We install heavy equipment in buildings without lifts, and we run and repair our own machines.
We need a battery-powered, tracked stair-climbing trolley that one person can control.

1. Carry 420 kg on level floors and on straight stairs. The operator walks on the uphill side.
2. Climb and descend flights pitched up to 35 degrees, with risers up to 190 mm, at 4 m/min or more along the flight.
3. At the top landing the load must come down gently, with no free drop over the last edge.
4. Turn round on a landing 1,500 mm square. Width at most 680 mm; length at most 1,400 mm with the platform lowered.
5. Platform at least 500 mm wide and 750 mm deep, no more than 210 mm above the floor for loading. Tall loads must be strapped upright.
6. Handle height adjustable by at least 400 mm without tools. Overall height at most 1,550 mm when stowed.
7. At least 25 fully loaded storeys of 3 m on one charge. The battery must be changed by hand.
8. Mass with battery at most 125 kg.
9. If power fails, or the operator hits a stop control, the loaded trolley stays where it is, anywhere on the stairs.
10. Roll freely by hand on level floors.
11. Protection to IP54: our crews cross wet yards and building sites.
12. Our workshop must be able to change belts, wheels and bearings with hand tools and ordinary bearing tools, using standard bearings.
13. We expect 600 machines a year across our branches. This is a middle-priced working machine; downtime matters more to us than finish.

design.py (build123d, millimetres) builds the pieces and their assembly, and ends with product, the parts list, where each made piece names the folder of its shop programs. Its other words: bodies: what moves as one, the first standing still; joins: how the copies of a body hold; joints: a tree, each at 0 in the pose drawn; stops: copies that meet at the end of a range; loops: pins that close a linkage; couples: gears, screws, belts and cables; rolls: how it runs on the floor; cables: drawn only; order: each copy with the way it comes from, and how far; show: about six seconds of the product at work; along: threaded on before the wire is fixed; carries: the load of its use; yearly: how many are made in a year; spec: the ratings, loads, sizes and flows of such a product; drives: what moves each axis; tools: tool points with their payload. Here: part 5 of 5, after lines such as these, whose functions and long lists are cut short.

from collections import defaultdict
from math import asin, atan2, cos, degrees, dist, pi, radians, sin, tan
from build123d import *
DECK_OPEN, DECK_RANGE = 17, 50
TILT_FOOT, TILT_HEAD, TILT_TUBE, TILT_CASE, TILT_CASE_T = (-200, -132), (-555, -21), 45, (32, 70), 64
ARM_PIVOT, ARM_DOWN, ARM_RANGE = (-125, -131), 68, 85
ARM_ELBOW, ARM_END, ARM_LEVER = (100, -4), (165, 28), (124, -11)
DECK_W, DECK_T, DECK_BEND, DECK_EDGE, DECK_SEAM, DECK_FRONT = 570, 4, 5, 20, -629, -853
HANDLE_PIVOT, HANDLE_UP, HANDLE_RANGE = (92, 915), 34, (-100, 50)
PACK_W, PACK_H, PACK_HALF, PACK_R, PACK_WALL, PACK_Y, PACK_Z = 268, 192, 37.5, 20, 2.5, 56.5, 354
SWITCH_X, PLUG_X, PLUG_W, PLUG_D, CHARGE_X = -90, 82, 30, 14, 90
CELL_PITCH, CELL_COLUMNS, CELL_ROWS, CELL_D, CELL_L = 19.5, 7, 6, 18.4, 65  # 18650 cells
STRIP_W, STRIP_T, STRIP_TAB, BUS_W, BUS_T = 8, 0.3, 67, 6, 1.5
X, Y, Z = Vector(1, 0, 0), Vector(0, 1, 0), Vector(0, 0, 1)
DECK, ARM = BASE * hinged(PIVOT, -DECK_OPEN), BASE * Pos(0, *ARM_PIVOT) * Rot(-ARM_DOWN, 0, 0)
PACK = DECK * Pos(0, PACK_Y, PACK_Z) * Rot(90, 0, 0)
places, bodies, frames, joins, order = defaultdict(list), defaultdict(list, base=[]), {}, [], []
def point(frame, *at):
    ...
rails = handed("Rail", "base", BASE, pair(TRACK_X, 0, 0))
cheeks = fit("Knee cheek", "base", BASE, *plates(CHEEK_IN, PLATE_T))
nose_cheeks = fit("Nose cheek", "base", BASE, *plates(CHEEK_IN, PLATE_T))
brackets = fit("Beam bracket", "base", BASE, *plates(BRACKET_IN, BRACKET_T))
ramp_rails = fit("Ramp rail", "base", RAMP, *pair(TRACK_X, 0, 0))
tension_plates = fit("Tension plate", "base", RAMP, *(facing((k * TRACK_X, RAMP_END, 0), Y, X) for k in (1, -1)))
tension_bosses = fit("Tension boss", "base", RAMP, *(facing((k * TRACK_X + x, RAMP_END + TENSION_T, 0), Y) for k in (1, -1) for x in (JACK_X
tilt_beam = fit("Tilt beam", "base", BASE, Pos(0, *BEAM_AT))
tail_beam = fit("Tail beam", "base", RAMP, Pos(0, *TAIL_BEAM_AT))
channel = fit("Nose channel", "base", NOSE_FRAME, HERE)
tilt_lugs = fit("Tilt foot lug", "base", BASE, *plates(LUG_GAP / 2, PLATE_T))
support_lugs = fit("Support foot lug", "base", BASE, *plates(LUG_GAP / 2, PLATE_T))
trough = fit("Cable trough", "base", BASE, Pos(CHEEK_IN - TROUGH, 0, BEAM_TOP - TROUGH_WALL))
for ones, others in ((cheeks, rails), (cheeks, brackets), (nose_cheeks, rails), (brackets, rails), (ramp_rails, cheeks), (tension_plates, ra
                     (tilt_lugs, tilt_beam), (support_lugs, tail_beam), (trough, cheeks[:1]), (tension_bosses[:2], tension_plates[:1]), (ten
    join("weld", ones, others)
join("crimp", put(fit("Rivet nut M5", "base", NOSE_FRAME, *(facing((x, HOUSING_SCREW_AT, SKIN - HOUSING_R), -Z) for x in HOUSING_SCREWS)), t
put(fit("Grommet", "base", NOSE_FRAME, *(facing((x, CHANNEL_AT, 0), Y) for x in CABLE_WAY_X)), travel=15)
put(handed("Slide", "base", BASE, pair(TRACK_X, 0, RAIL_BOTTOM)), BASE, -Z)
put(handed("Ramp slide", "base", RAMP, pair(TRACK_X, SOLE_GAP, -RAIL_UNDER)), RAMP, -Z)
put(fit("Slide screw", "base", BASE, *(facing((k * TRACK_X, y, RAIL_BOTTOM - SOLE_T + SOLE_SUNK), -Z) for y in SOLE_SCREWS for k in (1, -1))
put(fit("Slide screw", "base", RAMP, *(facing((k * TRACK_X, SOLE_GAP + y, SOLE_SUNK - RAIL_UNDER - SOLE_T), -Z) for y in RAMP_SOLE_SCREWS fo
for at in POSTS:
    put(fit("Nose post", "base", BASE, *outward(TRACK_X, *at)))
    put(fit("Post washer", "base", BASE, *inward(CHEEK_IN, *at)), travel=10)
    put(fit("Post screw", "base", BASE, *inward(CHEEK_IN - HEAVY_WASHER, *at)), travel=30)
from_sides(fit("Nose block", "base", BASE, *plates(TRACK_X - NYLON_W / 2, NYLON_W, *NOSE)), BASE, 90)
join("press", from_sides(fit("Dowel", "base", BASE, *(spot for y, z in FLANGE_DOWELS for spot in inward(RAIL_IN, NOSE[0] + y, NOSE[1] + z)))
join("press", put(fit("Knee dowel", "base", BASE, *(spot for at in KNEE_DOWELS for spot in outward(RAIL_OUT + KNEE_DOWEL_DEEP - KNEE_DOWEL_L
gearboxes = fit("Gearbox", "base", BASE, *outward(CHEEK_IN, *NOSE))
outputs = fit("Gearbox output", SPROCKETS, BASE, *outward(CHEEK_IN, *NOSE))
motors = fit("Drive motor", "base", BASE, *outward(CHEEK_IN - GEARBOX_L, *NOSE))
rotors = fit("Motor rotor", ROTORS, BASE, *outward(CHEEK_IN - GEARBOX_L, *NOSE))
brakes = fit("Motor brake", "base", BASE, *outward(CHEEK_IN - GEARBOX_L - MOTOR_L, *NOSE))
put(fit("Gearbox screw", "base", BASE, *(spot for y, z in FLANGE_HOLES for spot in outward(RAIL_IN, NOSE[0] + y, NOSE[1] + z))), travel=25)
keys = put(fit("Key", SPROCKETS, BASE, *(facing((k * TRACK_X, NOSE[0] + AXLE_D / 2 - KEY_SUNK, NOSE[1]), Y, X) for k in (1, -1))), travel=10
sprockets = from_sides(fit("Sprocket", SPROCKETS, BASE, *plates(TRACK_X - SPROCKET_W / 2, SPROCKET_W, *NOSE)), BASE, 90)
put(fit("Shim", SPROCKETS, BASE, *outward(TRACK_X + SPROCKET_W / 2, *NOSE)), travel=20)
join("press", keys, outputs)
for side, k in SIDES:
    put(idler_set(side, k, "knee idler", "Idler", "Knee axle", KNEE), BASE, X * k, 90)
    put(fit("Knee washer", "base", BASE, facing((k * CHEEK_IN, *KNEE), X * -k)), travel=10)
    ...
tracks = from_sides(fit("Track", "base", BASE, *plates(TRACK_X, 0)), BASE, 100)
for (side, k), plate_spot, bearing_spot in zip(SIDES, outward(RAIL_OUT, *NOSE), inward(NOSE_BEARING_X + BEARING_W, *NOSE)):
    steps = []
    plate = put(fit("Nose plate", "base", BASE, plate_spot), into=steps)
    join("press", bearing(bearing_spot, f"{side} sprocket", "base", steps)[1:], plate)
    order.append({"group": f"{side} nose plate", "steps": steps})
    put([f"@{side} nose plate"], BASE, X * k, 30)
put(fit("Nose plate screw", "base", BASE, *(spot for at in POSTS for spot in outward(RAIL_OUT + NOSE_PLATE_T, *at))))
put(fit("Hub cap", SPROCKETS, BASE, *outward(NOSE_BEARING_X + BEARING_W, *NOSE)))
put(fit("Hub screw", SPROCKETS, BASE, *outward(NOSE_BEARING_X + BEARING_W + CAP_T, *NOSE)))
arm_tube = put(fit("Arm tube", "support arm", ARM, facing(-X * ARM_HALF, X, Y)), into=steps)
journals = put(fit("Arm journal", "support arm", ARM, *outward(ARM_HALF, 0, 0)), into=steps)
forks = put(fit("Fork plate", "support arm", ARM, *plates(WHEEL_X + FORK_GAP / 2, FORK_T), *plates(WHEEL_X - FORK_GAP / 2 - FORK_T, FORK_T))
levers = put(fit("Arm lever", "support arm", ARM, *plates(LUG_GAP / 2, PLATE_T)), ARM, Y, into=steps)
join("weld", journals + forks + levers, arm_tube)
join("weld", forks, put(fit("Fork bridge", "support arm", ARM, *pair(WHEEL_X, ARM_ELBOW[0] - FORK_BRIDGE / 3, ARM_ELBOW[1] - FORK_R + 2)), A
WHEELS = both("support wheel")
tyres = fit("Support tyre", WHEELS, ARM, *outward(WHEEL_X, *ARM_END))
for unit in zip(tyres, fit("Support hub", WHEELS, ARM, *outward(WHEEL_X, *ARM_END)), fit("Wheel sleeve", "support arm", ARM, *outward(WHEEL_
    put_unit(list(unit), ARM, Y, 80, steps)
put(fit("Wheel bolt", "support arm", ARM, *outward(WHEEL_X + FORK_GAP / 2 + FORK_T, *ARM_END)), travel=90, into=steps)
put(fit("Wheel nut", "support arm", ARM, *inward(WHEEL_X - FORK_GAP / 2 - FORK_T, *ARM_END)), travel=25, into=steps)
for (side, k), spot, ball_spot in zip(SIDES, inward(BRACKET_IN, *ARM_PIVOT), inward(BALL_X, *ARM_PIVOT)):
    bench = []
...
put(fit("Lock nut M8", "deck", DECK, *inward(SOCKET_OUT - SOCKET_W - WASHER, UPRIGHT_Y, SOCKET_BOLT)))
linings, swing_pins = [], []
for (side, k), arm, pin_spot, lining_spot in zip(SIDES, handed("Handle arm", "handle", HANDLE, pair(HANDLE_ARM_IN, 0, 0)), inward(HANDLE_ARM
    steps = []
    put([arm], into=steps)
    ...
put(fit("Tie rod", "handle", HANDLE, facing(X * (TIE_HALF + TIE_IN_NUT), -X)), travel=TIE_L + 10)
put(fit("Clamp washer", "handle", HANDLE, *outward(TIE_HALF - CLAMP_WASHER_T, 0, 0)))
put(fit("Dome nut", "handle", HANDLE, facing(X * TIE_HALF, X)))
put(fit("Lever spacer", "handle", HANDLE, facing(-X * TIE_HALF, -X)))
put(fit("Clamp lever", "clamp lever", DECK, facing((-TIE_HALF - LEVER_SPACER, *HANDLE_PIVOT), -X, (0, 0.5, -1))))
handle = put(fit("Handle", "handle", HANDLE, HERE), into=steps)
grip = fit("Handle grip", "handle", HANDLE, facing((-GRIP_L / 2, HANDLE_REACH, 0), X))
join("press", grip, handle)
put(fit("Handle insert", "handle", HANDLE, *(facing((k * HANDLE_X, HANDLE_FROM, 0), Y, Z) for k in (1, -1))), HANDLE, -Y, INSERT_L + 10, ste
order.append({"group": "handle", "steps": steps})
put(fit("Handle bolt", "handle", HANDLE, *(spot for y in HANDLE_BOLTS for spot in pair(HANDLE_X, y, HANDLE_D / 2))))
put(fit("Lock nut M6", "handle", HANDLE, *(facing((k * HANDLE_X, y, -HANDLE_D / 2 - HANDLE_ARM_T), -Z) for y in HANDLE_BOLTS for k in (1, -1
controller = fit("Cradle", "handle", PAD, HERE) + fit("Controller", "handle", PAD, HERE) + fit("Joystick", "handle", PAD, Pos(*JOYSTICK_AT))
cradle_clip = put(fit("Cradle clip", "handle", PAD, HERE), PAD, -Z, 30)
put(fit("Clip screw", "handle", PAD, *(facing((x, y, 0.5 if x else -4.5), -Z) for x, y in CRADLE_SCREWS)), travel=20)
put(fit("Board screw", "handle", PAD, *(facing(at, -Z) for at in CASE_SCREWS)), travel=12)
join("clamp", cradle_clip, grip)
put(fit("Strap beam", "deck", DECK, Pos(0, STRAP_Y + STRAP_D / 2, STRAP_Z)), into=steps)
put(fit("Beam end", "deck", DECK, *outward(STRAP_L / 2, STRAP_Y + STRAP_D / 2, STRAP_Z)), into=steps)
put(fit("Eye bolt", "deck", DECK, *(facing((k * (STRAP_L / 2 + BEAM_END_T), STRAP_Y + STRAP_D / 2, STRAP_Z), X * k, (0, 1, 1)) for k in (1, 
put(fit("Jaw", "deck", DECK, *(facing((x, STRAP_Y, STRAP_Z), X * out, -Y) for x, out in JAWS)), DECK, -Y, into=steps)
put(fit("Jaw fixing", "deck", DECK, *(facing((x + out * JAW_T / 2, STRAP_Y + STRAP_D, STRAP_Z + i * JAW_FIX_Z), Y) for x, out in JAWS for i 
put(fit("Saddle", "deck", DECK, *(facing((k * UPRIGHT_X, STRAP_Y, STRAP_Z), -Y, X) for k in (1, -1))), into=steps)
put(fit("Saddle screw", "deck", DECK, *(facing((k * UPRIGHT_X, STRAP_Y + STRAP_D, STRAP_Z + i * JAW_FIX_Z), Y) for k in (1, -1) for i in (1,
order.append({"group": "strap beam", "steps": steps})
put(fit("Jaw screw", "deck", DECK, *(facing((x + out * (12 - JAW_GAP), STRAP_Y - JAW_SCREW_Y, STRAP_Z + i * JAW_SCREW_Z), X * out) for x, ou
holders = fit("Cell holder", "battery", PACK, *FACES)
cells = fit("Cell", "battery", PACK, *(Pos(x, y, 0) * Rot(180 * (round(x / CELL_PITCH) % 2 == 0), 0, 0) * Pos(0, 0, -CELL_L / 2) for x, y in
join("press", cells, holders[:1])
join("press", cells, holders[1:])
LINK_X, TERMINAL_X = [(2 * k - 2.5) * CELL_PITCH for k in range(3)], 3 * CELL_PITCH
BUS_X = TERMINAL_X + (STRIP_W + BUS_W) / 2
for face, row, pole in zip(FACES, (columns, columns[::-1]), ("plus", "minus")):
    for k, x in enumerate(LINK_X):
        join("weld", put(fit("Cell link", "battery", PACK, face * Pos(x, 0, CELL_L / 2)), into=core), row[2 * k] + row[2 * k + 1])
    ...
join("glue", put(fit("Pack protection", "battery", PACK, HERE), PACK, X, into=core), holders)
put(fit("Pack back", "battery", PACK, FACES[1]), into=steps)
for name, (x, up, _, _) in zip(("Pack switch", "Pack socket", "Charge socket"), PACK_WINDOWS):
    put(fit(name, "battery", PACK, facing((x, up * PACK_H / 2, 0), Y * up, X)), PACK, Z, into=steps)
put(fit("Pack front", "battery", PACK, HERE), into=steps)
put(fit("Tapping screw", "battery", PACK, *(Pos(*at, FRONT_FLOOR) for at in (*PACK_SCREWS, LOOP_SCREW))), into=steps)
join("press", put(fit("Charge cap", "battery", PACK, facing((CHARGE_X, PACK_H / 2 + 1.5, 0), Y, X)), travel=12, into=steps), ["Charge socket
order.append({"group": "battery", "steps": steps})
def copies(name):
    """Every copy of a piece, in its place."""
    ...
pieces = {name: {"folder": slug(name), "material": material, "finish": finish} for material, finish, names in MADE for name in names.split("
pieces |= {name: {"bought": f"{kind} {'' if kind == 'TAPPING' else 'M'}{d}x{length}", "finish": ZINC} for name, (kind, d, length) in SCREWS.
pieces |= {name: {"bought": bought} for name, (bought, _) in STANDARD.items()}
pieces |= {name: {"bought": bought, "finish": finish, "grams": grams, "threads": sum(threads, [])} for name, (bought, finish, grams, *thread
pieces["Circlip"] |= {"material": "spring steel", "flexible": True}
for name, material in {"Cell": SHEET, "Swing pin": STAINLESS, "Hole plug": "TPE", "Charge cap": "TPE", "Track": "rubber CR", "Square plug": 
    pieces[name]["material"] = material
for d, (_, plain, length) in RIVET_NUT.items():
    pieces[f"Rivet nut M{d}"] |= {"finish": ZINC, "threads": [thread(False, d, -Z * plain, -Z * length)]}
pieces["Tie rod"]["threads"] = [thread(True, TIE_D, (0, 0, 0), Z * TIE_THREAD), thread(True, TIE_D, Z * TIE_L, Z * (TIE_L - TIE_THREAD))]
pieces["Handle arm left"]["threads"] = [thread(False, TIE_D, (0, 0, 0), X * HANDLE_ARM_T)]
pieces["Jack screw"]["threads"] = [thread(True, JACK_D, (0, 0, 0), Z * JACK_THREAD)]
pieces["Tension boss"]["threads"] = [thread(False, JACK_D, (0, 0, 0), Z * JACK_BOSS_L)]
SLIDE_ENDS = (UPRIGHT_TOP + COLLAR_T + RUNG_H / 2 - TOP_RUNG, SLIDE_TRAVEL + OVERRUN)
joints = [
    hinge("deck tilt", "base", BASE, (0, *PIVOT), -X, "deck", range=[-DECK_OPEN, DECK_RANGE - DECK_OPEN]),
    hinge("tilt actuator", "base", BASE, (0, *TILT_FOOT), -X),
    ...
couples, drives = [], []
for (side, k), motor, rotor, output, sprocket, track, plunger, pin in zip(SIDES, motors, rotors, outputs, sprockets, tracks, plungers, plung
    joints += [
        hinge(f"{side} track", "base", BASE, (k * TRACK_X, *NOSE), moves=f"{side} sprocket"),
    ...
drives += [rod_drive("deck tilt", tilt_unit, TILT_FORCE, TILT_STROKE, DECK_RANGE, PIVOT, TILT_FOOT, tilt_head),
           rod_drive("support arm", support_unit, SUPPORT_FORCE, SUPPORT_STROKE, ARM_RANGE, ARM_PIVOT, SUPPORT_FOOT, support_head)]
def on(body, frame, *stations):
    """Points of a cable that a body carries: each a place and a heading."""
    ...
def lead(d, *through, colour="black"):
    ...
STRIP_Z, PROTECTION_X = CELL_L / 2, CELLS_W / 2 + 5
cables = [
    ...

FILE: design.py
    lead(6, on("battery", PACK, ((-BUS_X, -STRIP_TAB, -STRIP_Z - STRIP_T), Z), ((-BUS_X + 19, -STRIP_TAB, -14), X), ((PROTECTION_X - 24, -STRIP_TAB, -14), X), ((PROTECTION_X, -40, -14), Y))),
    lead(6, on("battery", PACK, ((PROTECTION_X, -40, -3), -Y), ((PLUG_X + 8, 20 - PACK_H / 2, 0), -Y))),
    *(lead(2, on("battery", PACK, ((SWITCH_X, PACK_H / 2 - 17, z), -Y), ((SWITCH_X + 14, 66, z), X), ((PROTECTION_X - 14, 66, z), X), ((PROTECTION_X, 40, z), -Y)), colour=colour) for z, colour in ((3, "red"), (-3, "black"))),
    *(lead(2, on("battery", PACK, ((CHARGE_X, PACK_H / 2 - 16, z), -Y), ((CHARGE_X, 36, z), -Y), ((PROTECTION_X + 5, 26, z), -X)), colour=colour) for z, colour in ((3, "red"), (-3, "black"))),
    *(lead(1.2, on("battery", PACK, ((i * (x + CELL_PITCH / 2), STRIP_TAB, i * STRIP_Z), Z * -i), ((i * (x + CELL_PITCH / 2) + 6, STRIP_TAB, i * (18 + i * x / 13)), X),
                   ((PROTECTION_X - 8, STRIP_TAB, i * (18 + i * x / 13)), X), ((PROTECTION_X, 40, i * (18 + i * x / 13)), -Y)), colour="white") for x in LINK_X for i in (1, -1)),
]

product = {
    "name": "Tracked stair-climbing trolley",
    "yearly": 600,
    "pieces": pieces,
    "bodies": dict(bodies),
    "joins": joins,
    "joints": joints,
    "loops": [{"between": ["tilt rod", "deck"], "at": point(DECK, 0, *TILT_HEAD), "axis": [1, 0, 0]}, {"between": ["support rod", "support arm"], "at": point(ARM, 0, *ARM_LEVER), "axis": [1, 0, 0]}],
    "couples": couples,
    "stops": [{"joint": "backrest", "at": SLIDE_ENDS[0], "between": [top_rung[0], collars[0]]}, {"joint": "backrest", "at": SLIDE_ENDS[1], "between": [stop_pins[0], stop_screws[0]]},
              *({"joint": "handle", "at": end, "between": [swing_pins[0], discs[0]]} for end in HANDLE_RANGE)],
    "drives": drives,
    # Load zone: the full payload's centre stands no more than 425 ahead of the load stop, the middle of the whole deck, where the tilt rod needs 11.7 of its 12 kN to lift it.
    # On stairs it is strapped against the stop, with its centre within 200 of it, and the deck is set to lean back by 13 degrees: the speed interlock keeps 10 of them.
    "tools": [{"on": deck[0], "at": point(DECK, 0, DECK_SEAM / 2, 0), "payload_kg": 420}],
    "carries": [{"on": deck[:1], "newtons": 4120}],
    "rolls": {"along": [0, 1, 0], "wheels": [list(wheel) for wheel in zip(WHEELS, tyres)]},
    "cables": cables,
    "order": order,
    "show": [
        {"move": {"roll": 250, "left track": -360, "right track": -360}, "seconds": 1.5, "steady": True},
        {"move": {"deck tilt": DECK_RANGE - DECK_OPEN, "support arm": -ARM_DOWN, "left track": -720, "right track": -720}, "seconds": 2},
        {"move": {"deck tilt": -DECK_OPEN / 3, "support arm": 0}, "seconds": 2},
        {"move": {"deck tilt": 0, "roll": 0, "left track": -360, "right track": -360}, "seconds": 1.5},
    ],
    "spec": {"grams": 110100, "volts": 25.9, "watts": 1100, "ip": 54},  # 107 kg and a battery of 3.1 kg
}

if __name__ == "__main__":
    assembly = Compound(children=[
        *copies("Rail left"),  # Rail left
        *copies("Rail right"),  # Rail right
        *copies("Knee cheek"),  # Knee cheek
        *copies("Nose cheek"),  # Nose cheek
        *copies("Beam bracket"),  # Beam bracket
        *copies("Ramp rail"),  # Ramp rail
        *copies("Tension plate"),  # Tension plate
        *copies("Tension boss"),  # Tension boss
        *copies("Tilt beam"),  # Tilt beam
        *copies("Tail beam"),  # Tail beam
        *copies("Nose channel"),  # Nose channel
        *copies("Tilt foot lug"),  # Tilt foot lug
        *copies("Support foot lug"),  # Support foot lug
        *copies("Cable trough"),  # Cable trough
        *copies("Rivet nut M5"),  # Rivet nut M5
        *copies("Grommet"),  # Grommet
        *copies("Slide left"),  # Slide left
        *copies("Slide right"),  # Slide right
        *copies("Ramp slide left"),  # Ramp slide left
        *copies("Ramp slide right"),  # Ramp slide right
        *copies("Slide screw"),  # Slide screw
        *copies("Nose post"),  # Nose post
        *copies("Post washer"),  # Post washer
        *copies("Post screw"),  # Post screw
        *copies("Nose block"),  # Nose block
        *copies("Dowel"),  # Dowel
        *copies("Knee dowel"),  # Knee dowel
        *copies("Gearbox"),  # Gearbox
        *copies("Gearbox output"),  # Gearbox output
        *copies("Drive motor"),  # Drive motor
        *copies("Motor rotor"),  # Motor rotor
        *copies("Motor brake"),  # Motor brake
        *copies("Gearbox screw"),  # Gearbox screw
        *copies("Key"),  # Key
        *copies("Sprocket"),  # Sprocket
        *copies("Shim"),  # Shim
        *copies("Idler"),  # Idler
        *copies("Bearing inner ring"),  # Bearing inner ring
        *copies("Bearing outer ring"),  # Bearing outer ring
        *copies("Knee axle"),  # Knee axle
        *copies("Circlip"),  # Circlip
        *copies("Knee bolt"),  # Knee bolt
        *copies("Knee washer"),  # Knee washer
        *copies("Jack nut"),  # Jack nut
        *copies("Jack screw"),  # Jack screw
        *copies("Tension axle"),  # Tension axle
        *copies("Axle set screw"),  # Axle set screw
        *copies("Track"),  # Track
        *copies("Roller"),  # Roller
        *copies("Nose plate"),  # Nose plate
        *copies("Nose plate screw"),  # Nose plate screw
        *copies("Hub cap"),  # Hub cap
        *copies("Hub screw"),  # Hub screw
        *copies("Arm tube"),  # Arm tube
        *copies("Arm journal"),  # Arm journal
        *copies("Fork plate"),  # Fork plate
        *copies("Fork bridge"),  # Fork bridge
        *copies("Arm lever"),  # Arm lever
        *copies("Support tyre"),  # Support tyre
        *copies("Support hub"),  # Support hub
        *copies("Wheel sleeve"),  # Wheel sleeve
        *copies("Wheel bolt"),  # Wheel bolt
        *copies("Wheel nut"),  # Wheel nut
        *copies("Arm block"),  # Arm block
        *copies("Pivot ball"),  # Pivot ball
        *copies("Pivot ring"),  # Pivot ring
        *copies("Bush"),  # Bush
        *copies("Block screw"),  # Block screw
        *copies("Support actuator"),  # Support actuator
        *copies("Support rod"),  # Support rod
        *copies("Rod pin"),  # Rod pin
        *copies("E-clip"),  # E-clip
        *copies("Ramp guard top"),  # Ramp guard top
        *copies("Ramp guard outside"),  # Ramp guard outside
        *copies("Ramp guard inside"),  # Ramp guard inside
        *copies("Guard screw"),  # Guard screw
        *copies("Tray screw"),  # Tray screw
        *copies("Guard left"),  # Guard left
        *copies("Front stay"),  # Front stay
        *copies("Guard right"),  # Guard right
        *copies("Tray"),  # Tray
        *copies("Box floor"),  # Box floor
        *copies("Box front"),  # Box front
        *copies("Box back"),  # Box back
        *copies("Box rim"),  # Box rim
        *copies("Standoff"),  # Standoff
        *copies("Box socket"),  # Box socket
        *copies("Socket nut"),  # Socket nut
        *copies("Power socket"),  # Power socket
        *copies("O-ring 20"),  # O-ring 20
        *copies("O-ring 24"),  # O-ring 24
        *copies("Power nut"),  # Power nut
        *copies("Box plug"),  # Box plug
        *copies("Angle plug"),  # Angle plug
        *copies("Power plug"),  # Power plug
        *copies("Gland nut"),  # Gland nut
        *copies("Box screw"),  # Box screw
        *copies("Heat pad"),  # Heat pad
        *copies("Main board"),  # Main board
        *copies("Board screw"),  # Board screw
        *copies("Box gasket"),  # Box gasket
        *copies("Lid spacer"),  # Lid spacer
        *copies("Box lid"),  # Box lid
        *copies("Buzzer"),  # Buzzer
        *copies("Lid screw"),  # Lid screw
        *copies("Cleat"),  # Cleat
        *copies("Small cleat"),  # Small cleat
        *copies("Nose housing"),  # Nose housing
        *copies("Housing screw"),  # Housing screw
        *copies("Rear housing"),  # Rear housing
        *copies("Hump side"),  # Hump side
        *copies("Hump"),  # Hump
        *copies("Port"),  # Port
        *copies("Tail screw"),  # Tail screw
        *copies("Side tube"),  # Side tube
        *copies("Rear tube"),  # Rear tube
        *copies("Rod beam"),  # Rod beam
        *copies("Socket"),  # Socket
        *copies("Pivot lug left"),  # Pivot lug left
        *copies("Pivot lug right"),  # Pivot lug right
        *copies("Tilt head lug"),  # Tilt head lug
        *copies("Tilt sensor"),  # Tilt sensor
        *copies("Square plug"),  # Square plug
        *copies("Pivot pin"),  # Pivot pin
        *copies("Knee plate left"),  # Knee plate left
        *copies("Knee plate right"),  # Knee plate right
        *copies("Knee plate screw"),  # Knee plate screw
        *copies("Tilt actuator"),  # Tilt actuator
        *copies("Tilt rod"),  # Tilt rod
        *copies("Front tube"),  # Front tube
        *copies("Front arm"),  # Front arm
        *copies("Caster tube"),  # Caster tube
        *copies("Rivet nut M8"),  # Rivet nut M8
        *copies("Rivet nut M6"),  # Rivet nut M6
        *copies("Caster plate"),  # Caster plate
        *copies("Caster fork"),  # Caster fork
        *copies("Caster wheel"),  # Caster wheel
        *copies("Caster screw"),  # Caster screw
        *copies("Frame bolt"),  # Frame bolt
        *copies("Washer M8"),  # Washer M8
        *copies("Lock nut M8"),  # Lock nut M8
        *copies("Main deck"),  # Main deck
        *copies("Front deck"),  # Front deck
        *copies("Deck screw"),  # Deck screw
        *copies("Front deck screw"),  # Front deck screw
        *copies("Lock nut M6"),  # Lock nut M6
        *copies("Upright"),  # Upright
        *copies("Battery shelf"),  # Battery shelf
        *copies("Shelf plug"),  # Shelf plug
        *copies("Fuse holder"),  # Fuse holder
        *copies("Tapping screw"),  # Tapping screw
        *copies("Holder screw"),  # Holder screw
        *copies("Shelf nut"),  # Shelf nut
        *copies("Battery guide"),  # Battery guide
        *copies("Hole plug"),  # Hole plug
        *copies("Battery bar"),  # Battery bar
        *copies("Rung"),  # Rung
        *copies("Corner bracket"),  # Corner bracket
        *copies("Washer M6"),  # Washer M6
        *copies("Corner screw"),  # Corner screw
        *copies("Stop screw"),  # Stop screw
        *copies("Lead clip"),  # Lead clip
        *copies("Collar"),  # Collar
        *copies("Top rung"),  # Top rung
        *copies("Slider"),  # Slider
        *copies("Groove spacer"),  # Groove spacer
        *copies("Rung screw"),  # Rung screw
        *copies("Eye screw"),  # Eye screw
        *copies("Eye nut"),  # Eye nut
        *copies("Stop pin"),  # Stop pin
        *copies("Crossbar"),  # Crossbar
        *copies("Crossbar grip"),  # Crossbar grip
        *copies("Handle plate"),  # Handle plate
        *copies("Clamp disc"),  # Clamp disc
        *copies("Disc screw"),  # Disc screw
        *copies("Yoke screw"),  # Yoke screw
        *copies("End cap"),  # End cap
        *copies("Gib screw"),  # Gib screw
        *copies("Plunger"),  # Plunger
        *copies("Plunger pin"),  # Plunger pin
        *copies("Socket bolt"),  # Socket bolt
        *copies("Handle arm left"),  # Handle arm left
        *copies("Handle arm right"),  # Handle arm right
        *copies("Swing pin"),  # Swing pin
        *copies("Lining"),  # Lining
        *copies("Tie rod"),  # Tie rod
        *copies("Clamp washer"),  # Clamp washer
        *copies("Dome nut"),  # Dome nut
        *copies("Lever spacer"),  # Lever spacer
        *copies("Clamp lever"),  # Clamp lever
        *copies("Handle"),  # Handle
        *copies("Handle grip"),  # Handle grip
        *copies("Handle insert"),  # Handle insert
        *copies("Handle bolt"),  # Handle bolt
        *copies("Cradle"),  # Cradle
        *copies("Controller"),  # Controller
        *copies("Joystick"),  # Joystick
        *copies("Cradle clip"),  # Cradle clip
        *copies("Clip screw"),  # Clip screw
        *copies("Strap beam"),  # Strap beam
        *copies("Beam end"),  # Beam end
        *copies("Eye bolt"),  # Eye bolt
        *copies("Jaw"),  # Jaw
        *copies("Jaw fixing"),  # Jaw fixing
        *copies("Saddle"),  # Saddle
        *copies("Saddle screw"),  # Saddle screw
        *copies("Jaw screw"),  # Jaw screw
        *copies("Cell holder"),  # Cell holder
        *copies("Cell"),  # Cell
        *copies("Cell link"),  # Cell link
        *copies("Cell terminal"),  # Cell terminal
        *copies("Bus bar"),  # Bus bar
        *copies("Pack protection"),  # Pack protection
        *copies("Pack back"),  # Pack back
        *copies("Pack switch"),  # Pack switch
        *copies("Pack socket"),  # Pack socket
        *copies("Charge socket"),  # Charge socket
        *copies("Pack front"),  # Pack front
        *copies("Charge cap"),  # Charge cap
    ])
